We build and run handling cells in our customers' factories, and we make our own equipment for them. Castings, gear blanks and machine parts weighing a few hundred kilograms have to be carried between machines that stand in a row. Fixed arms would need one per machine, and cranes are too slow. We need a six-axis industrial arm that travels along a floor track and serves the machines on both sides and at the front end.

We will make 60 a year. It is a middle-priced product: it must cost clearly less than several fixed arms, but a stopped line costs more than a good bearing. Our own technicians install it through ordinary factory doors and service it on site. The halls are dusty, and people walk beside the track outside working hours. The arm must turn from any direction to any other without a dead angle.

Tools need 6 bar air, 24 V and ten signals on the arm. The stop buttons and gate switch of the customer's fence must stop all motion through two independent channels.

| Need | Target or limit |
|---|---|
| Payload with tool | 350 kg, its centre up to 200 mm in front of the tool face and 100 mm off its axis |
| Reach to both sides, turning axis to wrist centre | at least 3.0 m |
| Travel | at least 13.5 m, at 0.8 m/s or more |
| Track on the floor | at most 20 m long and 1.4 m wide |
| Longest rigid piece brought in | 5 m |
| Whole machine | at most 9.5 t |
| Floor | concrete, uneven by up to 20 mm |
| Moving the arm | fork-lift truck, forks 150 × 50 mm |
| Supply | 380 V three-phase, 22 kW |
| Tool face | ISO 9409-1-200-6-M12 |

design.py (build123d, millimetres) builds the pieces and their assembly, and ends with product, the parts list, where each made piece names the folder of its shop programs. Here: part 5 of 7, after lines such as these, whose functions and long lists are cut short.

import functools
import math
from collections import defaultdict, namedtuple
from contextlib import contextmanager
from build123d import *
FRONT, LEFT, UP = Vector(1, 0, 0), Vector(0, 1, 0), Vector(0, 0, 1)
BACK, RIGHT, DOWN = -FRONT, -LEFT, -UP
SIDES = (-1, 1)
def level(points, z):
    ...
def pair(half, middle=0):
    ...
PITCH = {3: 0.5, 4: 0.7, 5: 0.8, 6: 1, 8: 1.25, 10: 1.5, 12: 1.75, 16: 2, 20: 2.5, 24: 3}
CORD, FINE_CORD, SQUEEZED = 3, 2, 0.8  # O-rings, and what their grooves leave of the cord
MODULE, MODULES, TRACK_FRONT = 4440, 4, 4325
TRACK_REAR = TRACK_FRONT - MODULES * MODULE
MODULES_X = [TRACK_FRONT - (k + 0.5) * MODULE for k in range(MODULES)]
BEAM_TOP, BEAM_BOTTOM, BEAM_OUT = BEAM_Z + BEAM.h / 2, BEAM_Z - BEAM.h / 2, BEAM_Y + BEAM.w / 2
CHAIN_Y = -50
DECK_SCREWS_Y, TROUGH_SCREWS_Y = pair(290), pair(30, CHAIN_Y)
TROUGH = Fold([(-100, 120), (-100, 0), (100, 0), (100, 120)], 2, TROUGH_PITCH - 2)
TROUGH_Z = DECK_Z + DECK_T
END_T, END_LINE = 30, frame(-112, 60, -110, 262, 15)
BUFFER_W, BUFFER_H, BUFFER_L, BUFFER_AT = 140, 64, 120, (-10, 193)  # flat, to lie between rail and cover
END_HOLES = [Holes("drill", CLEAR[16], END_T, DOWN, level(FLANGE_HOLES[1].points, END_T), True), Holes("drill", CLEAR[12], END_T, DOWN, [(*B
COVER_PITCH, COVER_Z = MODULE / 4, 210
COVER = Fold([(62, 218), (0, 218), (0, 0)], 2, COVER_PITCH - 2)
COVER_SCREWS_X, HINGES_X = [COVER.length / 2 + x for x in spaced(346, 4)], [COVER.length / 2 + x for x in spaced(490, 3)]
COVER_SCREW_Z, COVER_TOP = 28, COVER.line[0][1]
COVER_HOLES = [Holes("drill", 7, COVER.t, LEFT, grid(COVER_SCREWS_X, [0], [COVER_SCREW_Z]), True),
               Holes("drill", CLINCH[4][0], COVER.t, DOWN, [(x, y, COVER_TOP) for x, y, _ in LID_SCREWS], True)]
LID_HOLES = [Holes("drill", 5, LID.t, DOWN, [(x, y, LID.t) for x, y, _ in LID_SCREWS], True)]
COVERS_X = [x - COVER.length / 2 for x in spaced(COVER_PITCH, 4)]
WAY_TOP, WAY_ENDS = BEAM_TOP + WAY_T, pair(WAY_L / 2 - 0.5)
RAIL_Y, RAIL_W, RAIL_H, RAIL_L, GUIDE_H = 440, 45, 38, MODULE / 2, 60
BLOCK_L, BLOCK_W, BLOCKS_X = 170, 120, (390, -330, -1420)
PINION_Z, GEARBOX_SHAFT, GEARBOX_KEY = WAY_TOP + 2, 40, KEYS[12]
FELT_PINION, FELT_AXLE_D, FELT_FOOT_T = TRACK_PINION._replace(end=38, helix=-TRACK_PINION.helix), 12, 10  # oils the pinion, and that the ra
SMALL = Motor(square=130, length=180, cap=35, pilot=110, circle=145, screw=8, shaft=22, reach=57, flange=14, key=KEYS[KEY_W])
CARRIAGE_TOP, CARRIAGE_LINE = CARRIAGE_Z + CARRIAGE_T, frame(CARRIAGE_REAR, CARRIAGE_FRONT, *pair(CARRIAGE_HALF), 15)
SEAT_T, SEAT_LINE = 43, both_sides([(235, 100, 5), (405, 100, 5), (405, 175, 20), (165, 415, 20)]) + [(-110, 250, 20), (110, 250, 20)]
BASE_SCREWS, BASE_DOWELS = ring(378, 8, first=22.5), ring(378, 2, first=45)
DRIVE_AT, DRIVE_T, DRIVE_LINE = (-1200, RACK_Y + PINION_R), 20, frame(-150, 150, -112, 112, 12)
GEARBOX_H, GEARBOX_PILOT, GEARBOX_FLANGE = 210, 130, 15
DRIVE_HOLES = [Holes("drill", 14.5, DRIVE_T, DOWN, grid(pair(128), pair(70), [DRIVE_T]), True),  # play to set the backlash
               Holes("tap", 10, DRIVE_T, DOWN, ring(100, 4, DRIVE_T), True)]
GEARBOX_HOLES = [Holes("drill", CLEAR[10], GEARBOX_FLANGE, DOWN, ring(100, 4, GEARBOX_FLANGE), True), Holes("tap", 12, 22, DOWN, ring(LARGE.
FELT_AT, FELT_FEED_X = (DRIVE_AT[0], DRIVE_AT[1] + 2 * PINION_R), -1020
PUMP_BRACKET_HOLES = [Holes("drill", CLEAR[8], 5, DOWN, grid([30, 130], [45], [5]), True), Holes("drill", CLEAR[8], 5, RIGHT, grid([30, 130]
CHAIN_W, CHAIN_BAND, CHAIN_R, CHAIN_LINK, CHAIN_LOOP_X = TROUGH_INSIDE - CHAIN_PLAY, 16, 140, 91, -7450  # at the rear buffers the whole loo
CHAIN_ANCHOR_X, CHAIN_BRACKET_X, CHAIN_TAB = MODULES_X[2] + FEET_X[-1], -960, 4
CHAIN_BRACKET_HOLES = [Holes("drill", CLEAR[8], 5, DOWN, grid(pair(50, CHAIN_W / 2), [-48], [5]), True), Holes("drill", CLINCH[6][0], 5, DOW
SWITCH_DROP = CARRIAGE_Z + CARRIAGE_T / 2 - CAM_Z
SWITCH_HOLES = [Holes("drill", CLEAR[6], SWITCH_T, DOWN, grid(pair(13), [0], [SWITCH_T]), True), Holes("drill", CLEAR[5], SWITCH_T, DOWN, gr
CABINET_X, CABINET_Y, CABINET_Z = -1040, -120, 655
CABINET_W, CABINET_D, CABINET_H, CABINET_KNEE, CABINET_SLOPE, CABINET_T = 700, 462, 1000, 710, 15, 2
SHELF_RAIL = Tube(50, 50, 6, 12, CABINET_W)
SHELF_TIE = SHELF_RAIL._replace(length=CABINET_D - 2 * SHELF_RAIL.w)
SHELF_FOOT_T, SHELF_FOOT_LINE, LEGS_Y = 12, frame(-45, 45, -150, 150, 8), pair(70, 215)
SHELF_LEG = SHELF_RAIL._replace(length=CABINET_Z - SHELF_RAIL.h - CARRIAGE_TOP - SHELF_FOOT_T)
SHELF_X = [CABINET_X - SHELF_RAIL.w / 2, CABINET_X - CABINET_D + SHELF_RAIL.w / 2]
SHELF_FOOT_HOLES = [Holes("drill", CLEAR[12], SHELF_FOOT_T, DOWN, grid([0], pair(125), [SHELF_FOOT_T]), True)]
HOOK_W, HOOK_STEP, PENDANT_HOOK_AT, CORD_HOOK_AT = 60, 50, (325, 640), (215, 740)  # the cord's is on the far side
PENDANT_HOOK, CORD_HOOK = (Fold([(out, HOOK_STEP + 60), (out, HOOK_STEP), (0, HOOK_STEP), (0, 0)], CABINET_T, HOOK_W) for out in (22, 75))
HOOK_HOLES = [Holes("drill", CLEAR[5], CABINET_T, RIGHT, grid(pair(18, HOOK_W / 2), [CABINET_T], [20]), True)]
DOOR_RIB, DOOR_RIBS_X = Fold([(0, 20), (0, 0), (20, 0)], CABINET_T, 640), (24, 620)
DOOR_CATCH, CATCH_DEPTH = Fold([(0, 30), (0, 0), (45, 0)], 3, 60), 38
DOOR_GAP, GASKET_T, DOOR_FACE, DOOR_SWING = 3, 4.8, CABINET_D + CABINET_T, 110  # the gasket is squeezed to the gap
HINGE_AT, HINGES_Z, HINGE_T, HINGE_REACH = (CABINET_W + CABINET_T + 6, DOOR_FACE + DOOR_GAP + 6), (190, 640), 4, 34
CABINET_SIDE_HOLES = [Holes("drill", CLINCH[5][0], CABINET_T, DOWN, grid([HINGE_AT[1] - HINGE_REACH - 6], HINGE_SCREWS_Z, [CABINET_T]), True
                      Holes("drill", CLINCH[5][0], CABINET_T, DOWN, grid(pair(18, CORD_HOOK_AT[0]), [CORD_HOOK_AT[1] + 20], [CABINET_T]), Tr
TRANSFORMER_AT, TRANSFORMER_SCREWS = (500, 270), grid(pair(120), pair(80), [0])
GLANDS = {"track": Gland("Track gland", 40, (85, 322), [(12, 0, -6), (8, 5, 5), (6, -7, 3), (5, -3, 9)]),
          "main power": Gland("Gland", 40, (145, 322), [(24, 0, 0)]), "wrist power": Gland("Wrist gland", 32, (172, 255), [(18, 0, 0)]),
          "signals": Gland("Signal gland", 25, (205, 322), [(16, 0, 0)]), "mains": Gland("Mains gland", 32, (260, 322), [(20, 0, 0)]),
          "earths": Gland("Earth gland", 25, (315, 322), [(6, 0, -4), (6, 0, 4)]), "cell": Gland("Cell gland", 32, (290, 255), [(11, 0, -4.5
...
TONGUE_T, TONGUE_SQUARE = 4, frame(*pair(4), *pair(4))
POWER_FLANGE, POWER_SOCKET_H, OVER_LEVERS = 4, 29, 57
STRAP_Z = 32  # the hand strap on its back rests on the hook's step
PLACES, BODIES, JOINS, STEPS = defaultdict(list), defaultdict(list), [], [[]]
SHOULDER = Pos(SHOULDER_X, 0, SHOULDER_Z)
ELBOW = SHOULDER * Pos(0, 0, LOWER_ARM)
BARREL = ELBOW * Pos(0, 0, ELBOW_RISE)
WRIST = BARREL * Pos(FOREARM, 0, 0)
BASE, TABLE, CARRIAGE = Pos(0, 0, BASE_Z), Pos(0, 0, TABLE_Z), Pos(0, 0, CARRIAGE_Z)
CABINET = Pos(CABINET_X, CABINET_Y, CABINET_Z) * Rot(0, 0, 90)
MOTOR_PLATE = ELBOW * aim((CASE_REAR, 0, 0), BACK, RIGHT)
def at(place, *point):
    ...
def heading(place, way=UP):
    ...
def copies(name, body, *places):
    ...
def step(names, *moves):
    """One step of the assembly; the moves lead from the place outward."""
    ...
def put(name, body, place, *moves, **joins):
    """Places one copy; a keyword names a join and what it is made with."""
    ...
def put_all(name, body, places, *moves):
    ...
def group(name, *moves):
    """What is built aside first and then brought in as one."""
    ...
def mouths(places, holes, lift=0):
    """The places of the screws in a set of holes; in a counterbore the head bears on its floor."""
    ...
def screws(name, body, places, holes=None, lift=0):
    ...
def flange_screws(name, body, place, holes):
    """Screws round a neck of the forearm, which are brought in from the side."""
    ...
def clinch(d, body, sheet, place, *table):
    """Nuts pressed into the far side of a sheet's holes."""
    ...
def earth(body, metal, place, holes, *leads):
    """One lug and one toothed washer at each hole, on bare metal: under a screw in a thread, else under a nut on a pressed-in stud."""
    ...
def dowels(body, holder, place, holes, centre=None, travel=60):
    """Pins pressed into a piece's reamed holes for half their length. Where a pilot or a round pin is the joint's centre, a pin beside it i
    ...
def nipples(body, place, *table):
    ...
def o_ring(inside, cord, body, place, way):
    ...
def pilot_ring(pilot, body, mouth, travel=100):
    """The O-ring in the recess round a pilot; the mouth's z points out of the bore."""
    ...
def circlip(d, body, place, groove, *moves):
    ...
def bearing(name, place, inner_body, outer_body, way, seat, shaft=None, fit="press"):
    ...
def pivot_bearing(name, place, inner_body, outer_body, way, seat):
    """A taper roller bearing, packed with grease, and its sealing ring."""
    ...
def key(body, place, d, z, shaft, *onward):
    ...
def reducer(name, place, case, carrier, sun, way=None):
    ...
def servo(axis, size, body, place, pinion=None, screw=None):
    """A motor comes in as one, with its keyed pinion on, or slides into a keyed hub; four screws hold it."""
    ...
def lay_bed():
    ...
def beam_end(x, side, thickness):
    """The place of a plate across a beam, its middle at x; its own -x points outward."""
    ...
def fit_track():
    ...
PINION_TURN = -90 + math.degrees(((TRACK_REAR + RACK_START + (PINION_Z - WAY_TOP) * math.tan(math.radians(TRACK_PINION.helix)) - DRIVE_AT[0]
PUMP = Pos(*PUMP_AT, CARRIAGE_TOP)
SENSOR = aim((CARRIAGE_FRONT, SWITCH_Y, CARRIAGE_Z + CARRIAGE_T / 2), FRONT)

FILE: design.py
def fit_carriage():
    for x in BLOCKS_X[::-1]:
        put_all("Guide block", "carriage", [Pos(x, s * RAIL_Y, WAY_TOP) for s in SIDES], FRONT * (TRACK_FRONT + BLOCK_L - x))
    with group("carriage weldment", UP * 200):
        table = put("Carriage plate", "carriage", CARRIAGE)
        seats = [put("Arm seat", "carriage", Pos(0, 0, CARRIAGE_TOP) * Rot(0, 0, a), UP * 100, weld=table) for a in (0, 180)]
    for seat, place, centre in zip(seats, PLACES["Arm seat"], level(BASE_DOWELS, SEAT_T)):
        dowels("carriage", seat, place, SEAT_HOLES[1], centre)
    screws("Screw M12x50", "carriage", CARRIAGE, CARRIAGE_HOLES[0])
    earth("carriage", table, CARRIAGE, CARRIAGE_HOLES[-2], "carriage")
    drive = Pos(*DRIVE_AT, CARRIAGE_TOP)
    gearbox = drive * Pos(0, 0, DRIVE_T)
    with group("track drive", LEFT * 14, UP * 300):
        put("Drive plate", "carriage", drive)
        parts = copies("Gearbox case", "carriage", gearbox) + copies("Gearbox output", "track pinion", gearbox * Rot(0, 0, PINION_TURN)) + copies("Gearbox input", "track rotor", gearbox * Rot(0, 0, 90))
        step(parts, UP * 200)
        screws("Screw M10x30", "carriage", gearbox, GEARBOX_HOLES[0])
        put("Track pinion", "track pinion", Pos(*DRIVE_AT, PINION_Z) * Rot(0, 0, PINION_TURN), DOWN * 80, press=parts[1])
    screws("Washer M12", "carriage", drive, DRIVE_HOLES[0])
    screws("Screw M12x40", "carriage", drive, DRIVE_HOLES[0], WASHER_T)
    felt = Pos(*FELT_AT, PINION_Z)
    step(copies("Felt axle", "carriage", felt) + copies("Felt pinion", "felt pinion", felt * Rot(0, 0, 180 / FELT_PINION.teeth - PINION_TURN)), LEFT * 14, BACK * 450, UP * 300)
    screws("Screw M6x45", "carriage", CARRIAGE, CARRIAGE_HOLES[4])
    servo("track", "Track", "carriage", gearbox * Pos(0, 0, GEARBOX_H) * Rot(0, 0, 90))
    put("Pump bracket", "carriage", PUMP, UP * 600)
    screws("Screw M8x20", "carriage", PUMP, PUMP_BRACKET_HOLES[0])
    step(copies("Pump head", "carriage", PUMP) + copies("Pump tank", "carriage", PUMP), RIGHT * 300)
    screws("Screw M8x16", "carriage", PUMP, PUMP_BRACKET_HOLES[1])
    with group("overtravel sensor", FRONT * 80, UP * 300):
        put("Sensor bracket", "carriage", SENSOR)
        put("Limit sensor", "carriage", SENSOR * Pos(0, -SWITCH_DROP, 0) * Rot(0, 180, 0), BACK * 60)
        screws("Button screw M5x12", "carriage", SENSOR, SWITCH_HOLES[1])
    screws("Button screw M6x16", "carriage", SENSOR, SWITCH_HOLES[0])
    bracket = Pos(CHAIN_BRACKET_X, CHAIN_Y - CHAIN_W / 2, CARRIAGE_TOP) * Rot(0, 0, 90)
    with group("chain bracket", UP * 600):
        clinch(6, "carriage", put("Chain bracket", "carriage", bracket), bracket, CHAIN_BRACKET_HOLES[1])
    screws("Screw M8x20", "carriage", bracket, CHAIN_BRACKET_HOLES[0])
    put("Chain anchor", "track", Pos(CHAIN_ANCHOR_X, CHAIN_Y, TROUGH_Z + TROUGH.t), BACK * 60, UP * 200)
    screws("Button screw M6x16", "track", [Pos(CHAIN_ANCHOR_X, y, TROUGH_Z + TROUGH.t + CHAIN_TAB) for y in TROUGH_SCREWS_Y])
    put("Cable chain", "carriage", Pos(0, CHAIN_Y, 0), UP * 800)
    screws("Button screw M6x16", "carriage", bracket, CHAIN_BRACKET_HOLES[1], CHAIN_TAB)
    for end, x in ((1, TRACK_FRONT), (-1, TRACK_REAR)):
        out = FRONT * end
        for s in SIDES:
            def on_plate(u, v, off):
                return aim(at(beam_end(x, s, 0), u, v, 0) + out * off, out)
            with group(f"end stop {end} {s}", out * 200):
                put("End plate", "track", beam_end(x + end * END_T / 2, s, END_T))
                put("Buffer", "track", on_plate(*BUFFER_AT, 0) * Rot(180, 0, 0), out * -60)
                screws("Nut M12", "track", [on_plate(*BUFFER_AT, END_T)])
            screws("Screw M16x50", "track", [on_plate(u, v, END_T) for u, v, _ in END_HOLES[0].points])


def panel_part(name, place, thread, wall, body="carriage"):
    """A part that goes through a panel and is held by its ring nut."""
    put(name, body, place, heading(place) * 90)
    ring_nut(place, thread, wall, body)


def ring_nut(place, thread, wall, body):
    put(f"Ring nut M{thread}", body, place * Pos(0, 0, -wall) * Rot(180, 0, 0), heading(place) * -90)


DOOR_PLACE, RACKED = CABINET * Pos(-CABINET_T, DOOR_GAP, DOOR_GAP), CABINET * Pos(CHASSIS_AT)
HINGE_SIDE, INLET = CABINET * aim((CABINET_W, 0, 0), FRONT), BASE * Pos(0, 0, BOX_H)


def on_chassis(x, z):
    return RACKED * aim((x, CHASSIS.line[1][0], z), LEFT, BACK)


def fit_cabinet():
    feet = [Pos(x, sum(LEGS_Y) / 2, CARRIAGE_TOP) for x in SHELF_X]
    height, middle = CABINET_Z - SHELF_RAIL.h / 2, CABINET_Y + CABINET_W / 2
    with group("shelf", UP * 600):
        rails = [put("Shelf rail", "carriage", Pos(SHELF_X[0], middle, height) * Rot(0, 0, 90))]
        ties = [put("Shelf tie", "carriage", Pos(sum(SHELF_X) / 2, y, height), BACK * 100, weld=rails[0]) for y in pair((CABINET_W - SHELF_TIE.w) / 2, middle)]
        rails.append(put("Shelf rail", "carriage", Pos(SHELF_X[1], middle, height) * Rot(0, 0, 90), BACK * 100, weld=ties))
        for x, rail, foot in zip(SHELF_X, rails, feet):
            legs = [put("Shelf leg", "carriage", Pos(x, y, CARRIAGE_TOP + SHELF_FOOT_T + SHELF_LEG.length / 2) * Rot(0, 90, 0), DOWN * 250, weld=rail) for y in LEGS_Y]
            put("Shelf foot", "carriage", foot, DOWN * 100, weld=legs)
    screws("Screw M12x30", "carriage", feet, SHELF_FOOT_HOLES[0])
    with group("cabinet", UP * 400):  # stitch-welded inside
        shell = put("Cabinet shell", "carriage", CABINET)
        with group("chassis", BACK * 500):
            clinch(5, "carriage", put("Chassis", "carriage", RACKED, weld=shell), RACKED, *CHASSIS_HOLES[:3:2])
            earth("carriage", "Chassis-1", RACKED, CHASSIS_HOLES[-1], "to mains", "to front", "to carriage", "to arm")
        side = put("Cabinet side", "carriage", CABINET * aim((-CABINET_T, 0, 0), FRONT), RIGHT * 100, weld=shell)
        put("Door catch", "carriage", CABINET * aim((0, DOOR_FACE + DOOR_GAP - CATCH_DEPTH, HANDLES[1][2] + DOOR_GAP - DOOR_CATCH.length / 2), LEFT, UP), BACK * 100, weld=side)
        with group("hinge side", LEFT * 100):
            clinch(5, "carriage", put("Hinge side", "carriage", HINGE_SIDE, weld=shell), HINGE_SIDE, *CABINET_SIDE_HOLES)
        for gland in GLANDS.values():
            panel_part(gland.piece, CABINET * aim((*gland.at, 0), DOWN, LEFT), gland.thread, CABINET_T)
    put_all("Button screw M6x12", "carriage", mouths(CABINET, SHELL_HOLES[0]), UP * 70, BACK * 500)
    for x, _, z in FANS_AT:
        put("Fan", "carriage", CABINET * Pos(x, CABINET_T, z), BACK * 200, UP * math.copysign(40, CABINET_H / 2 - z), BACK * 300)
    screws("Button screw M5x12", "carriage", CABINET, SHELL_HOLES[4])
    put_all("Eye bolt", "carriage", mouths(CABINET, SHELL_HOLES[1]), UP * 60)
    screws("Nut M12", "carriage", [mouth * Rot(180, 0, 0) for mouth in mouths(CABINET, SHELL_HOLES[1], -CABINET_T)])
    for name, ((x, z), _) in UNITS.items():
        put_all(name, "carriage", [on_chassis(x + shift, z) for shift in ([0, CONTACTOR_PITCH] if name == "Contactor" else [0])], BACK * 200, BACK * 300 + LEFT * 80 * (name == "Contactor"))
    put("Battery box", "carriage", on_chassis(*TRACK_BATTERY_AT), BACK * 500)
    for holes in CHASSIS_HOLES[:3:2]:
        screws("Button screw M5x10", "carriage", RACKED, holes, 3)
    put_all("Board pillar", "carriage", mouths(RACKED, CHASSIS_HOLES[1]), BACK * 500)
    put("Stop board", "carriage", on_chassis(*BOARD_AT) * Pos(0, 0, BOARD_LIFT), BACK * 500)
    screws("Screw M3x6", "carriage", RACKED, CHASSIS_HOLES[1], BOARD_LIFT + BOARD_T)
    transformer = CABINET * Pos(*TRANSFORMER_AT, CABINET_T)
    put("Transformer", "carriage", transformer, UP * 50, BACK * 400)
    put_all("Screw M8x16", "carriage", [transformer * Pos(x, y, 4) for x, y, _ in TRANSFORMER_SCREWS], UP * 260, BACK * 400)
    screws("Nut M8", "carriage", CABINET, SHELL_HOLES[2])


def fit_door():
    panel, (handle, lock) = DOOR_PLACE * PANEL.location, mouths(DOOR_PLACE, DOOR_HOLES[2])
    hook = DOOR_PLACE * Pos(PENDANT_HOOK_AT[0] - HOOK_W / 2, DOOR_FACE, PENDANT_HOOK_AT[1])
    with group("door", LEFT * 19, BACK * 300):
        door = put("Cabinet front", "door", DOOR_PLACE)
        for x in DOOR_RIBS_X:  # spot-welded
            put("Door rib", "door", DOOR_PLACE * aim((x, CABINET_D, CABINET_KNEE - 10), RIGHT, DOWN), FRONT * 60, weld=door)
        clinch(5, "door", door, DOOR_PLACE, *DOOR_HOLES[:2], *DOOR_HOLES[3:5])
        earth("door", door, DOOR_PLACE, DOOR_HOLES[-1], "front")
        put("Door gasket", "door", DOOR_PLACE, FRONT * 200, glue=door)
        put("Operator panel", "door", panel, heading(panel) * 100)
        screws("Button screw M5x8", "door", panel, PANEL_HOLES[0])
        for name, (x, y, _) in zip(CONTROLS, BUTTONS):
            panel_part(name, panel * Pos(x, y, PANEL_T), 22, PANEL_T, "door")
        panel_part("Isolator handle", handle, 40, CABINET_T, "door")
        step(copies("Door lock", "door", lock) + copies("Lock handle", "door latch", lock), BACK * 90)
        ring_nut(lock, 40, CABINET_T, "door")
        put("Lock tongue", "door latch", lock, FRONT * 40)
        screws("Button screw M6x12", "door latch", [lock * aim((0, 0, -CATCH_DEPTH - TONGUE_T), DOWN)])
        put("Pendant hook", "door", hook, BACK * 60)
        screws("Button screw M5x8", "door", mouths(hook, HOOK_HOLES[0]) + mouths(DOOR_PLACE, DOOR_HOLES[1]))
    for z in HINGES_Z:
        pin = CABINET * Pos(*HINGE_AT, z)
        step(copies("Hinge leaf", "carriage", pin) + copies("Door leaf", "door", pin), (BACK + LEFT) * 50)
    screws("Button screw M5x10", "carriage", HINGE_SIDE, CABINET_SIDE_HOLES[0], HINGE_T)
    screws("Button screw M5x10", "door", DOOR_PLACE, DOOR_HOLES[0], HINGE_T)
    put("Cord hook", "carriage", place := CABINET * Pos(CABINET_W + CABINET_T, CORD_HOOK_AT[0] + HOOK_W / 2, CORD_HOOK_AT[1]) * Rot(0, 0, -90), LEFT * 60)
    screws("Button screw M5x8", "carriage", place, HOOK_HOLES[0])
    hung = hook * Pos(HOOK_W / 2, PENDANT_HOOK.line[0][0] + CABINET_T + 0.3, HOOK_STEP - STRAP_Z)
    step([copies(name, "pendant", hung)[0] for name in ("Pendant", "Pendant keys", "Pendant stop")], UP * 70, BACK * 100)


def fit_swivel():
    put("Base", "carriage", BASE, UP * 1300)
    for name, holes in zip(("Screw M20x70", "Screw M20x180"), BASE_HOLES):
        screws(name, "carriage", BASE, holes)
    with group("inlet", UP * 1200):
        clinch(5, "carriage", put("Inlet plate", "carriage", INLET), INLET, INLET_HOLES[2])
        earth("carriage", "Inlet plate-1", INLET, INLET_HOLES[-1], "arm")
        clinch(4, "carriage", "Inlet plate-1", INLET, INLET_HOLES[4])
        put_all("Power socket", "carriage", [INLET * Pos(x, y, INLET_T) for x, y, _ in POWER_SOCKETS], UP * 60)
        screws("Button screw M4x10", "carriage", INLET, INLET_HOLES[4], POWER_FLANGE)
        panel_part("Air inlet", INLET * Pos(*AIR_AT, INLET_T) * Rot(0, 0, 90), 22, INLET_T)
        panel_part("Harness socket", INLET * Pos(*SOCKET_AT, INLET_T) * Rot(0, 0, -90), 40, INLET_T)
        put("Inlet clamp", "carriage", INLET, DOWN * 60)
        screws("Screw M6x90", "carriage", INLET, INLET_HOLES[-2])
        put("Battery box", "carriage", INLET * Pos(BATTERY_SCREWS[0][0], 0, INLET_T), UP * 100)
        screws("Button screw M5x10", "carriage", INLET, INLET_HOLES[2], 3)
    screws("Button screw M6x12", "carriage", INLET, INLET_HOLES[0])
    put_all("Power plug", "carriage", PLACES["Power socket"], UP * 60)
    with group("trailing stop", UP * 100):
        slide = put("Trailing stop", "trailing stop", place := BASE * Pos(STOP_X, 0, STOP_FLOOR))
        for holes in STOP_HOLES:
            put("Crush tube", "trailing stop", *mouths(place, holes), holes.way * -40, glue=slide)
    put("Stop cover", "carriage", BASE * Pos(0, 0, BASE_H), UP * 100)
    screws("Screw M12x40", "carriage", BASE * Pos(0, 0, BASE_H), STOP_COVER_HOLES[0])
    seat, gear = BASE * Pos(0, 0, BASE_H), TABLE * Pos(0, 0, CENTRE_GEAR_Z)
    with group("J1 reducer", UP * 1100):
        reducer("J1", seat, "carriage", "turret", "J1 gear")
        o_ring(CABLE_TUBE_D - 1, CORD, "turret", seat * Pos(0, 0, TUBE_RING_Z), DOWN * 60)
    screws("Screw M12x120", "carriage", seat, SWIVEL_CASE_HOLES[1])
    put("Centre gear", "J1 gear", gear, UP * 1000)
    screws("Screw M8x30", "J1 gear", gear, CENTRE_GEAR_HOLES[0])
    with group("turret", UP * 1100):
        put("Table", "turret", TABLE)
        dowels("turret", "Table-1", TABLE, TABLE_HOLES[6], TABLE_HOLES[6].points[0])
        put("Turret", "turret", SHOULDER, UP * 100)
        screws("Screw M16x60", "turret", TABLE, TABLE_HOLES[2])
        dowels("turret", "Table-1", TABLE, TABLE_HOLES[7])
        put("Swivel dog", "turret", dog := TABLE * Pos(DOG_X, 0, -DOG_SIZE[2] / 2), DOWN * 100)
        screws("Screw M16x90", "turret", dog, DOG_HOLES[1])
    screws("Screw M16x75", "turret", TABLE, TABLE_HOLES[0])
    screws("Plug M10x10", "turret", TABLE, TABLE_HOLES[-1])
    pilot_ring(CABLE_TUBE_D, "turret", top := TABLE * Pos(0, 0, TABLE_T))
    tube = put("Cable tube", "turret", top, UP * 1100)
    screws("Button screw M6x16", "turret", top, CABLE_TUBE_HOLES[0])
    put("Cable insert", "turret", top * Pos(0, 0, CABLE_TUBE_T), UP * 100, press=tube)
    put("Harness post", "turret", post := top * Pos(*POST_AT, 0), UP * 1100)
    screws("Button screw M6x12", "turret", post, POST_HOLES[0])
    low, high = (at(post, *holes.points[0]) for holes in POST_HOLES[1:])
    put("Lead clamp", "turret", place := aim(low + FRONT * CLAMP_REACH, LEFT, BACK), LEFT * 60, UP * 1100)
    screws("Screw M8x35", "turret", place, LEAD_CLAMP_HOLES[0])
    screws("Nut M8", "turret", [aim(low + RIGHT * POST.t, RIGHT)])
    with group("turret clamp", LEFT * 60, UP * 1100):
        put("Harness clamp", "turret", aim(high + LEFT * CLAMP_STUD / 2, LEFT, FRONT + UP))
        put("Nut M10", "turret", aim(high, LEFT), RIGHT * 60)
    screws("Nut M10", "turret", [aim(high + RIGHT * POST.t, RIGHT)])
    servo("J1", "Main", "turret", TABLE * Pos(0, SWIVEL_MOTOR_Y, TABLE_BOSS) * Rot(0, 0, 90), ("Swivel pinion", SWIVEL_PINION_BLANK, SWIVEL_PINION_HOLES))  # its outer screws take a 450 mm bit from above
    put_all("Arm bumper", "turret", [SHOULDER * Pos(p) for p in STOPS + CRANK_STOPS], UP * 700)
    for s in SIDES:
        put("Lead clamp", "turret", place := SHOULDER * aim((WINDOW_LEAD[0], s * TURRET_HALF, WINDOW_LEAD[1]), LEFT * s), LEFT * s * 60)
        screws("Screw M8x35", "turret", place, LEAD_CLAMP_HOLES[0])


def outward(place, side, y, z=0):
    """A place beside an arm axis: its z points out, its y up."""
    return place * aim((0, side * y, z), LEFT * side, BACK * side)

def fit_shoulder():
    with group("lower arm and crank", UP * 700):
        put("Lower arm", "lower arm", SHOULDER)
        put_all("Arm bumper", "lower arm", [SHOULDER * aim(p, BACK) for p in BACK_STOPS], BACK * 60)
        for p in ARM_CLAMPS:
            put("Harness clamp", "lower arm", SHOULDER * aim(Vector(p) + FRONT * (CLAMP_STUD + 2), FRONT, UP), FRONT * 85, UP * 1000)
        with group("crank", LEFT * 400):  # each reducer locates its own link; the hub bearing's outer ring floats in the lower arm
            put("Crank", "crank", SHOULDER)
            pin = put("Hub pin", "crank", outward(SHOULDER, 1, CRANK_BOSS_Y), RIGHT * 250, press="Crank-1")
            bearing("Hub bearing", outward(SHOULDER, 1, LEG_Y - HUB_BEARING_W), "crank", "lower arm", RIGHT * 200, None, pin)
    for s, axis, moved in ((-1, "J2", "lower arm"), (1, "J3", "crank")):
        out, seat, cover = LEFT * s, outward(SHOULDER, s, SHOULDER_SEAT), outward(SHOULDER, s, SHOULDER_COVER_Y)
        with group(f"{axis} reducer", out * 500):
            dowels(moved, reducer("Shoulder", seat, "turret", moved, f"{axis} rotor")[1], seat, SHOULDER_CARRIER_HOLES[1], (0, 0, HUB_FACE))
        screws("Screw M16x140", moved, seat, SHOULDER_CARRIER_HOLES[0])
        with group(f"{axis} cover", out * 400):
            lid = put("Shoulder cover", "turret", cover)
            put("Anchor pin", "turret", cover * Pos(0, ANCHOR_R, ANCHOR_BOSS), out * 120, press=lid)
        screws("Screw M12x70", "turret", cover, SHOULDER_COVER_HOLES[1])
        screws("Plug M10x10", "turret", cover, SHOULDER_COVER_HOLES[-1])
        servo(axis, "Main", "turret", cover * Pos(0, 0, SHOULDER_COVER_H))
        hangers = [outward(SHOULDER * Pos(x, 0, 0), s, HANGER_Y, HANGER_Z) for x in HANGERS_X]
        with group(f"fork pocket {s}", out * 400):
            pocket = put("Fork pocket", "turret", SHOULDER * Pos(POCKET_AT[0], s * POCKET_AT[1], POCKET_AT[2]))
            for place in hangers:
                put("Pocket hanger", "turret", place, out * -100, weld=pocket)
        screws("Screw M16x40", "turret", hangers, HANGER_HOLES[0])


def along_arm(x, way=FRONT):
    return BARREL * aim((x, 0, 0), way)


def wrist_motor(k, lift=0):
    return MOTOR_PLATE * Pos(MOTORS_Y[k], ELBOW_RISE, MOTOR_PLATE_T + lift)


def fit_forearm():
    housing = put("Elbow housing", "forearm", ELBOW)
    for s in SIDES:
        pivot_bearing("Elbow", outward(ELBOW, s, LUG_Y - 31), "lower arm", "forearm", LEFT * s * 150, housing)
        pivot_bearing("Link", outward(ELBOW * Pos(-CRANK, 0, 0), s, CONE_Y - 20), "link", "forearm", LEFT * s * 250, housing)
    nipples("forearm", ELBOW, *ELBOW_GREASE[::2])
    put("Harness clamp", "forearm", ELBOW * aim((ELBOW_CLAMP_X, 0, DUCT_Z), DOWN, BACK), DOWN * 200)
    for s, name in zip(SIDES, ("Near duct grommet", "Far duct grommet")):
        put(name, "forearm", ELBOW, LEFT * s * 250, press=housing)
    put("Tool block", "forearm", place := ELBOW * aim(TOOL_BLOCK_AT, RIGHT), RIGHT * 100)
    screws("Screw M6x50", "forearm", place, TOOL_BLOCK_HOLES[0])
    put("Roll seal", "forearm", along_arm(BULKHEAD + BULKHEAD_SEAL), BACK * 700, press=housing)  # every shaft goes through its seals under a fitting sleeve
    ring_on_shaft = bearing("Roll bearing", along_arm(BULKHEAD + RETAINER_SUNK), "J4 shaft", "forearm", BACK * 700, housing)
    put("Bearing retainer", "forearm", place := along_arm(BULKHEAD + RETAINER_SUNK, BACK), BACK * 700)
    screws("Button screw M5x12", "forearm", place, RETAINER_HOLES[0])
    with group("roll shaft", FRONT * 1200):  # TIG-welded between centres, and straightened to 0.05
        tube = put("Roll tube", "J4 shaft", along_arm(ROLL_REAR + 70))
        with group("roll steady", FRONT * 1000):
            carrier = put("Roll steady", "J4 shaft", place := along_arm((BEND_REAR + BEND_FRONT) / 2), glue=tube)
            put("Large needle bearing", "J4 shaft", place, BACK * 40, press=carrier)
        rear = put("Roll stub", "J4 shaft", along_arm(ROLL_REAR), BACK * 60, weld=tube, press=ring_on_shaft)
        front = put("Roll stub", "J4 shaft", along_arm(ROLL_FRONT, BACK), FRONT * 60, weld=tube)
        key("J4 shaft", along_arm(ROLL_FRONT, BACK), ROLL_SEAT, WHEEL_KEY_AT, front)
        put("Bend seal", "J4 shaft", along_arm(ROLL_FRONT - BEND_SEAL_Z, BACK), FRONT * 40, press=front)
    key("J4 shaft", along_arm(ROLL_REAR), ROLL_SEAT, WHEEL_KEY_AT, rear, BACK * 700)
    put("Roll wheel", "J4 shaft", along_arm(ROLL_REAR), BACK * 700, press=rear)
    dowels("forearm", housing, ELBOW, ELBOW_HOLES[4], ELBOW_BORES[4].at)
    put("Forearm", "forearm", along_arm(SPLICE_X), FRONT * 1000)
    flange_screws("Screw M10x45", "forearm", along_arm(SPLICE_X), FOREARM_HOLES[0])
    for holes in FOREARM_HOLES[-2:]:
        screws("Plug M10x10", "forearm", along_arm(SPLICE_X), holes, -1)
    with group("seal wall", FRONT * 150):
        wall = put("Seal wall", "forearm", along_arm(SPLICE_X + SEAL_WALL_Z), glue="Forearm-1")
        put("Roll seal", "forearm", along_arm(SPLICE_X + SEAL_WALL_Z + SEAL_WALL_T, BACK), FRONT * 40, press=wall)
    with group("J4 reducer", FRONT * 150):
        seat = along_arm(FOREARM + ROLL_X)
        dowels("wrist", reducer("J4", seat, "forearm", "wrist", "J4 shaft")[1], seat, ROLL_CARRIER_HOLES[1], (0, 0, ROLL_FACE))
    screws("Screw M10x80", "forearm", along_arm(FOREARM + ROLL_X), ROLL_CASE_HOLES[1])
    with group("wrist housing and bend shaft", FRONT * 2200):
        put("Wrist housing", "wrist", WRIST)
        ring_on_shaft = bearing("Neck bearing", along_arm(FOREARM + NECK_BEARING_X), "J5 shaft", "wrist", BACK * 220, "Wrist housing-1")
        put("Neck sleeve", "wrist", along_arm(FOREARM + WRIST_REAR + 6), BACK * 200)
        screws("Plug M10x10", "wrist", WRIST, WRIST_HOLES[-1], -1)
        pilot_ring(WRIST_PILOT, "wrist", along_arm(FOREARM + WRIST_REAR, BACK))
        with group("bend shaft", BACK * 300):  # welded and straightened likewise, and the rear seam dressed flush
            tube = put("Bend tube", "J5 shaft", along_arm(BEND_REAR + REAR_STUB_L))
            for s in SIDES:
                with group(f"steady {s}", FRONT * s * 800):
                    carrier = put("Steady bush", "J5 shaft", place := along_arm((BEND_REAR + BEND_FRONT) / 2 + s * 370, BACK), glue=tube)
                    put("Needle bearing", "J5 shaft", place, FRONT * 40, press=carrier)
            rear = put("Bend rear stub", "J5 shaft", along_arm(BEND_REAR), BACK * 60, weld=tube)
            front = put("Bend front stub", "J5 shaft", along_arm(BEND_FRONT, BACK), FRONT * 60, weld=tube, press=ring_on_shaft)
            put("Twist seal", "J5 shaft", along_arm(BEND_REAR + TWIST_SEAL_Z), BACK * 40, press=rear)
            put("Twist seal", "J5 shaft", along_arm(BEND_FRONT - NEEDLE[1], BACK), FRONT * 60, press=front)
            put("Needle bearing", "J5 shaft", along_arm(BEND_FRONT, BACK), FRONT * 60, press=front)
        key("J5 shaft", along_arm(BEND_FRONT, BACK), BEND_SEAT, BEVEL_KEY_AT, front, FRONT * 70, RIGHT * 250)
        put("Bevel pinion", "J5 shaft", along_arm(FOREARM, BACK), FRONT * 66, RIGHT * 250, press=front)
        circlip(BEND_SEAT, "J5 shaft", along_arm(BEND_FRONT - FRONT_CLIP_Z, BACK), front, FRONT * 40, RIGHT * 250)
    flange_screws("Screw M10x35", "wrist", WRIST, WRIST_HOLES[0])
    put("Bend seal", "J4 shaft", along_arm(ROLL_REAR + BEND_SEAL_Z), BACK * 700, press="Roll stub-1")
    bearing("Bend bearing", along_arm(BEND_REAR + REAR_NOSE + BEND_HUB), "J5 shaft", "J4 shaft", BACK * 700, None, rear)  # its outer ring floats in the roll stub
    key("J5 shaft", along_arm(BEND_REAR + REAR_NOSE), BEND_SEAT, WHEEL_KEY_AT, rear, BACK * 700)
    put("Bend wheel", "J5 shaft", along_arm(BEND_REAR + REAR_NOSE), BACK * 700, press=rear)
    circlip(BEND_SEAT, "J5 shaft", along_arm(BEND_REAR + REAR_CLIP_Z), rear, BACK * 700)
    shaft = put("Twist shaft", "J6 rotor", along_arm(TWIST_REAR), BACK * 2900)
    put("Thrust bearing", "J6 rotor", along_arm(BEND_REAR, BACK), BACK * 700)
    put("Thrust bearing", "J6 rotor", along_arm(BEND_FRONT), FRONT * 40, RIGHT * 250)
    key("J6 rotor", along_arm(TWIST_REAR), TWIST_D, TWIST_KEYS[0], shaft, BACK * 700)
    key("J6 rotor", along_arm(TWIST_REAR), TWIST_D, TWIST_KEYS[1], shaft, FRONT * 32, LEFT * 200)
    put("Shaft mitre", "J6 rotor", along_arm(FOREARM, BACK), FRONT * 32, RIGHT * 250)
    screws("Set screw M5x5", "J6 rotor", along_arm(FOREARM, BACK), MITRE_HOLES[0])
    put("Coupling", "J6 rotor", place := along_arm(BEND_REAR - THRUST_T - END_PLAY - COUPLING_L), BACK * 700)
    screws("Set screw M6x8", "J6 rotor", place, COUPLING_HOLES[0], -1)
    dowels("forearm", housing, ELBOW, ELBOW_HOLES[2], ELBOW_HOLES[2].points[0])
    put("Motor plate", "forearm", MOTOR_PLATE, BACK * 700)  # on anaerobic flange sealant
    screws("Screw M10x45", "forearm", MOTOR_PLATE, MOTOR_PLATE_HOLES[0])
    screws("Plug M10x10", "forearm", MOTOR_PLATE, MOTOR_PLATE_HOLES[-1])
    servo("J4", "Wrist", "forearm", wrist_motor(2), ("Roll pinion", ROLL_PINION_BLANK, ROLL_PINION_HOLES))
    servo("J5", "Wrist", "forearm", wrist_motor(0), ("Bend pinion", BEND_PINION_BLANK, BEND_PINION_HOLES))
    pilot_ring(SMALL.pilot, "forearm", wrist_motor(1))
    put("Motor spacer", "forearm", wrist_motor(1), BACK * 600)
    servo("J6", "Wrist", "forearm", wrist_motor(1, SPACER_H), screw="Screw M8x90")


def fit_hand():
    bearing("Yoke bearing", outward(WRIST, 1, DRUM_HALF - YOKE_BEARING_DEPTH), "hand", "wrist", LEFT * 100, "Wrist housing-1", fit="glue")  # its inner ring floats on the first cartridge
    put("Yoke seal", "wrist", outward(WRIST, 1, DRUM_HALF - YOKE_SEAL_W), LEFT * 100, press="Wrist housing-1")
    put("Yoke", "hand", WRIST, FRONT * 350)
    seat = outward(WRIST, -1, -YOKE_RING_Y)
    with group("J5 reducer", RIGHT * 300):
        sun = reducer("J5", seat * Rot(0, 0, 180), "hand", "wrist", "J5 input")[2]
        put("Bevel wheel", "J5 input", WRIST * aim(way=RIGHT, across=BACK), LEFT * 60, press=sun)
    screws("Screw M10x80", "wrist", seat, BEND_CARRIER_HOLES[0])
    screws("Screw M10x55", "hand", seat, BEND_CASE_HOLES[1])
    o_ring(CAP_RING, FINE_CORD, "hand", seat * Pos(0, 0, CAP_SEAT - SQUEEZED * FINE_CORD / 2), RIGHT * 100)
    with group("wrist cap", RIGHT * 200):
        cap = put("Wrist cap", "hand", seat * Pos(0, 0, BEND_CASE_H))
        put("J5 support", "hand", seat * Pos(0, 0, BEND_CASE_H), LEFT * 40, glue=cap)
    for name, holes in zip(("Plug M10x10", "Button screw M5x45"), WRIST_CAP_HOLES):
        screws(name, "hand", seat * Pos(0, 0, BEND_CASE_H), holes)
    for x, shaft_body, keyed in ((0, "J6 first cross", FRONT), (CROSS_X, "J6 second cross", UP)):
        place = WRIST * aim((x, 0, 0), LEFT, keyed)
        with group(shaft_body, LEFT * 300):
            sleeve = put("Cartridge", "hand", place)
            o_ring(CARTRIDGE_RING, FINE_CORD, "hand", place * Pos(0, 0, CARTRIDGE_RING_Y), RIGHT * 100)
            rings = [bearing("Cross bearing", place * Pos(0, 0, z), shaft_body, "hand", LEFT * s * 40, sleeve) for s, z in zip(SIDES, (MITRE_BACK, CROSS_BEARING_Y))]
            shaft = put("Cross shaft", shaft_body, place, LEFT * 150, press=rings)
            put("Shim", shaft_body, place * Pos(0, 0, MITRE_BACK - SHIM_T), RIGHT * 60)  # chosen for the mitres' backlash
            put("Shim", shaft_body, place * Pos(0, 0, SIDE_GEAR_Y - SHIM_T), LEFT * 60)  # keeps the hub off the bearing's seal
            for z in CROSS_KEYS:
                key(shaft_body, place, CROSS_D, z, shaft)
            put("Mitre", shaft_body, place, RIGHT * 60)
            screws("Set screw M5x6", shaft_body, place, MITRE_HOLES[0])
            put("Side gear", shaft_body, place * Pos(0, 0, SIDE_GEAR_Y), LEFT * 60, press=shaft)
            circlip(CROSS_D, shaft_body, place * Pos(0, 0, CROSS_CLIP_Y), shaft, LEFT * 40)
        screws("Button screw M4x10", "hand", place, CARTRIDGE_HOLES[0])
    pin = put("Idler pin", "hand", place := WRIST * aim((CROSS_X / 2, 0, 0), LEFT), LEFT * 100, press="Yoke-1")
    with group("idler", LEFT * 100):
        wheel = put("Idler", "J6 idler", place * Pos(0, 0, IDLER_Y))
        bearing("Cross bearing", place * Pos(0, 0, IDLER_Y + IDLER_LIP), "hand", "J6 idler", LEFT * 40, wheel, pin)
    put("Idler washer", "hand", place * Pos(0, 0, IDLER_TOP), LEFT * 60)
    screws("Button screw M5x12", "hand", [place * Pos(0, 0, IDLER_TOP + IDLER_WASHER_T)])
    for holes in YOKE_GREASE[::2]:
        screws("Plug M10x10", "hand", WRIST, holes, -1)
    cover = WRIST * aim((0, YOKE_ARM_Y, 0), LEFT)
    put("Gear cover", "hand", cover, LEFT * 200)  # on anaerobic flange sealant
    screws("Button screw M6x16", "hand", cover, SIDE_COVER_HOLES[0])
    screws("Plug M6x6", "hand", cover, SIDE_COVER_HOLES[1])
    seat = along_arm(FOREARM + YOKE_FACE)
    half_pitch = Rot(0, 0, 180 / MITRE_TEETH)
    pilot_ring(TWIST_PILOT, "hand", seat)
    with group("J6 reducer", FRONT * 150):
        reducer("J6", seat, "hand", "flange", "J6 input")
        PLACES["J6 input"][0] *= half_pitch
        put("Mitre", "J6 input", place := along_arm(FOREARM + CROSS_X) * half_pitch, BACK * 60)
        put_all("Set screw M5x6", "J6 input", mouths(place, MITRE_HOLES[0]), heading(place, BACK) * 130)
    screws("Screw M12x80", "hand", seat, TWIST_CASE_HOLES[1])
    put("Tool flange", "flange", seat * Pos(0, 0, TWIST_FACE), FRONT * 60)
    screws("Screw M12x30", "flange", seat * Pos(0, 0, TWIST_FACE), TOOL_HOLES[1])


def fit_elbow():
    with group("upper arm", UP * 400):
        fit_forearm()
        fit_hand()
    for k, s in enumerate(SIDES):
        put("Trunnion", "lower arm", outward(ELBOW, s, EAR_OUT), LEFT * s * 600, press=f"Elbow bearing inner-{k + 1}")
        screws("Screw M12x40", "lower arm", outward(ELBOW, s, EAR_OUT), TRUNNION_HOLES[0])
    low, high = SHOULDER * Pos(-CRANK, 0, 0), ELBOW * Pos(-CRANK, 0, 0)
    with group("link", UP * 43, Vector(-140, 0, 64), UP * 150, BACK * 300, RIGHT * 900):
        put("Link", "link", low)
        nipples("link", low, LINK_HOLES[1])
        for s in SIDES:
            pivot_bearing("Link", outward(low, s, CONE_Y - 20), "crank", "link", LEFT * s * 100, "Link-1")
    for place, body, rings in ((high, "link", (1, 2)), (low, "crank", (3, 4))):  # each pin's nose, like each trunnion's flange, is faced to its bearings' preload
        put("Link pin", body, outward(place, -1, 0), RIGHT * 800, press=[f"Link bearing inner-{k}" for k in rings])
        screws("Button screw M6x20", body, outward(place, -1, 0), LINK_PIN_HOLES[1])
        put("Link collar", body, outward(place, 1, 0), LEFT * 800)
        screws("Screw M16x40", body, [outward(place, 1, FORK_OUT - 5)])
    dowels("forearm", "Motor plate-1", MOTOR_PLATE, MOTOR_PLATE_HOLES[4], MOTOR_PLATE_HOLES[4].points[0])
    put("Hood", "forearm", MOTOR_PLATE * Pos(0, 0, MOTOR_PLATE_T), BACK * 20, UP * 450)
    screws("Screw M12x45", "forearm", [MOTOR_PLATE * aim((x, y, 0), DOWN) for x, y in HOOD_SCREWS])
    stack = FORK_OUT + 2 * WEIGHT_T
    screws("Stud M20x1080", "crank", [outward(SHOULDER * Pos(x, 0, z), -1, 540) for x, z in WEIGHT_RODS])
    for s in SIDES:
        for k in range(2):
            put("Counterweight", "crank", SHOULDER * aim((0, s * (FORK_OUT + (k + 0.5) * WEIGHT_T) + WEIGHT_T / 2, 0), RIGHT), LEFT * s * 700)
        screws("Nut M20", "crank", [outward(SHOULDER * Pos(x, 0, z), s, stack) for x, z in WEIGHT_RODS])


BALANCERS = {-1: "near", 1: "far"}


def fit_balancers():
    for k, (s, side) in enumerate(BALANCERS.items(), 1):
        can, rod, top = f"{side} can", f"{side} rod", ELBOW * Pos(0, s * CAN_Y, 0)
        with group(f"{side} balancer", LEFT * s * 500):
            tube = put("Can tube", can, top * Pos(0, 0, CAN_BOTTOM + CAN_CAP_T + CAN_RING_H))
            head = put("Can head", can, top * Pos(0, 0, CAN_TOP), UP * 60, weld=tube)
            lug = put("Can lug", can, outward(ELBOW, s, CAN_Y - LUG_T / 2), UP * 60, weld=head)
            put("Can ring", can, top * Pos(0, 0, CAN_BOTTOM + CAN_CAP_T), DOWN * 60, weld=tube)
            way = polar(1, math.radians(-s * PEG_TURN))
            for z in PEGS_Z:
                put("Can peg", can, top * aim(way * (CAN_D / 2) + UP * z, way, UP), way * 60, weld=tube)
            bearing("Can bearing", outward(ELBOW, s, CAN_BEARING_Y), "lower arm", can, LEFT * s * 160, lug, f"Trunnion-{k}")
            circlip(90, can, outward(ELBOW, s, CAN_Y - LUG_T / 2 + LUG_CLIP_Z), lug, LEFT * s * 160)
            with group(f"{side} rod", DOWN * 650):
                put("Balancer rod", rod, top * Pos(0, 0, ROD_EYE_Z + ROD_END_H))
                put("Spring plate", rod, top * Pos(0, 0, PLATE_Z), UP * 60)
            for name, rise in SPRING_SEATS.items():
                put(name, can, top * Pos(0, 0, SPRING_Z + rise), DOWN * 650)
            with group(f"{side} cap", DOWN * 300):  # closed under a press, against 3 kN
                cap = put("Can cap", can, top * Pos(0, 0, CAN_BOTTOM))
                guide = put("Rod guide", can, top * Pos(0, 0, CAN_BOTTOM), UP * 60, press=cap)
                for z, way in ((WIPER[1], DOWN), (GUIDE_L - ROD_BUSH[1], UP)):
                    put("Rod bush", can, top * Pos(0, 0, CAN_BOTTOM + z), way * 60, press=guide)
                put("Rod wiper", can, top * Pos(0, 0, CAN_BOTTOM), DOWN * 60, press=guide)
            screws("Screw M8x35", can, top * Pos(0, 0, CAN_BOTTOM), CAN_CAP_HOLES[0])
            end = copies("Rod end", rod, top * Pos(0, 0, ROD_EYE_Z)) + copies("Rod end ring", "turret", outward(SHOULDER, s, CAN_Y, ANCHOR_R))
            step(end, DOWN * 60)
        JOINS.append([end[1], f"Anchor pin-{k}", "press"])
        for body, place, screw in (("lower arm", outward(ELBOW, s, CAN_BEARING_Y + 23), "Screw M12x25"), ("turret", outward(SHOULDER, s, CAN_Y + 14, ANCHOR_R), "Screw M12x110")):
            put("Keeper", body, place, LEFT * s * 400)
            screws(screw, body, [place * Pos(0, 0, KEEPER_T)])
        put("Pivot cap", can, outward(ELBOW, s, CAN_Y + LUG_T / 2), LEFT * s * 100, press=lug)


def fit_covers():
    for s in SIDES:
        places = [Pos(x0, s * (BEAM_OUT + COVER.t), COVER_Z) * Rot(0, 0, 90 + 90 * s) * Pos(x, 0, 0) for x0 in MODULES_X for x in COVERS_X]
        for k, place in enumerate(places):
            with group(f"cover {s} {k}", LEFT * s * 300):  # the hinges are tack-welded; with its four screws out the top folds open on them
                cover = put("Rail cover", "track", place)
                clinch(4, "track", cover, place, COVER_HOLES[1])
                lid = put("Cover top", "track", place * Pos(0, 0, COVER_TOP), UP * 50)
                hinges = put_all("Cover hinge", "track", [place * Pos(x, 0, COVER_TOP) for x in HINGES_X], UP * 50)
                JOINS.extend([hinge, sheet, "weld"] for hinge in hinges for sheet in (cover, lid))
                screws("Button screw M4x8", "track", place * Pos(0, 0, COVER_TOP), LID_HOLES[0])
        screws("Button screw M6x12", "track", places, COVER_HOLES[0])


def lay_out():
    for stage in (lay_bed, fit_track, fit_carriage, fit_cabinet, fit_door, fit_swivel, fit_shoulder, fit_elbow, fit_balancers, fit_covers):
        stage()


def placed(name, piece):
    return [place * piece for place in PLACES[name]]


# ---- What each piece is

YELLOW, PALE, DARK, BLACK = "#e8bc14 paint", "#d5d5cb paint", "#3a3b3d paint", "#1b1b1c paint"
S355, S235, DC01, IRON, ALLOY, GEAR_STEEL = "structural steel S355", "mild steel S235", "steel DC01", "ductile iron", "alloy steel 42CrMo4", "case-hardening steel 16MnCr5"

MADE = [(S355, PALE, "Beam, Cross member, Way bar, Module flange, End plate, Foot, Gusset, Carriage plate, Arm seat, Drive plate"),
        (S235, PALE, "Deck, Pump bracket, Chassis"),
        (S235, BLACK, "Floor pad, Fork pocket, Pocket hanger, Chain bracket"),
        (S235, DARK, "Inlet plate"),
        (S235, YELLOW, "Limit flag, Tread plate, Sensor bracket, Shelf rail, Shelf tie, Shelf leg, Shelf foot, Counterweight, Gear cover, Keeper, Can peg"),
        (S355, YELLOW, "Swivel dog, Can tube, Can head, Can lug, Can ring, Can cap"),
        (DC01, YELLOW, "Trough, Trough end, Rail cover, Cover top"),
        (DC01, "#47484a paint", "Cabinet shell, Cabinet side, Operator panel"),
        (DC01, "#cdc4a0 paint", "Cabinet front"),
        (IRON, DARK, "Base"),
        (IRON, YELLOW, "Table, Turret, Shoulder cover, Lower arm, Crank, Link, Wrist housing"),
        ("cast iron", YELLOW, "Hood"),
        ("aluminium A356", YELLOW, "Elbow housing, Forearm, Yoke"),
        ("aluminium 6061-T6", YELLOW, "Motor plate, Wrist cap"),
        ("aluminium 6061-T6", "aluminium", "Motor spacer"),
        (ALLOY, "blackened steel", "Hub pin, Anchor pin, Cross shaft, Cartridge, Coupling, Tool flange"),
        (ALLOY, "blackened steel", "Link pin, Link collar"),
        (ALLOY, YELLOW, "Trunnion"),
        (ALLOY, "chrome", "Balancer rod"),
        (S355, "blackened steel", "Cable tube, Spring plate, Neck sleeve"),
        (S355, "steel", "Roll tube, Roll stub, Roll steady, Bend rear stub, Bend front stub"),
        ("hardened shaft steel", "steel", "Twist shaft"),
        (GEAR_STEEL, "steel", "Track pinion, Swivel pinion, Centre gear, Roll wheel, Bend wheel, Roll pinion, Bend pinion, Side gear"),
        (S355, "steel", "Rod guide, Steady bush"),
        ("spring steel", "blackened steel", "Outer spring, Inner spring"),
        ("FR4", "green plastic", "Stop board"),
        ("steel C45", "steel", "Bend tube"),
        (S235, "blackened steel", "Bearing retainer"),
        (S355, PALE, "Deck bearer"),
        (S355, DARK, "Stop cover"),
        (ALLOY, "blackened steel", "Trailing stop, Idler pin"),
        (GEAR_STEEL, "steel", "Idler"),
        ("aluminium 6061-T6", "aluminium", "Seal wall"),
        (DC01, BLACK, "Pendant hook, Cord hook"),
        (DC01, "#47484a paint", "Door catch, Hinge side"),
        (DC01, "#cdc4a0 paint", "Door rib"),
        (DC01, YELLOW, "Feed trough, Glide bar, Feed glide bar"),
        (S235, YELLOW, "Harness post"),
        (S235, "blackened steel", "Crush tube")]


def thread(male, d, pitch, start, end):
    return {"male": male, "d": d, "pitch": pitch, "from": [0, 0, start], "to": [0, 0, end]}


def tapped(table):
    return [{"male": False, "d": h.d, "pitch": PITCH[h.d], "from": list(p), "to": list(Vector(p) + h.way * h.depth)} for h in table if h.kind == "tap" for p in h.points]


def bought(name, *parts):
    """The parts of one bought unit: piece, finish, material, grams, and any threads."""
    return {piece: {"bought": name, "finish": finish, "material": material, "grams": grams, **({"threads": threads[0]} if threads else {})} for piece, finish, material, grams, *threads in parts}


def bought_motor(size, name, brake, *grams):
    looks = (("stator", BLACK, "steel"), ("rotor", "steel", "steel"), ("brake", "steel", "steel"), ("encoder", "#b3202c plastic", "PA6"))
    return bought(f"AC servo motor {name}, with {brake} N m 24 V spring brake, shaft seal, thermistor and absolute encoder", *[(f"{size} {part}", finish, material, g) for (part, finish, material), g in zip(looks, grams)])


def bought_reducer(axis, name, case, carrier, sun, carrier_holes=(), sun_holes=(), case_holes=()):
    return bought(name, (f"{axis} case", BLACK, "steel", case, tapped(case_holes)), (f"{axis} carrier", "steel", "steel", carrier, tapped(carrier_holes)),
                  (f"{axis} input", "steel", "steel", sun, tapped(sun_holes)), (f"{axis} seal", "black rubber", "rubber NBR", round(case / 250)))
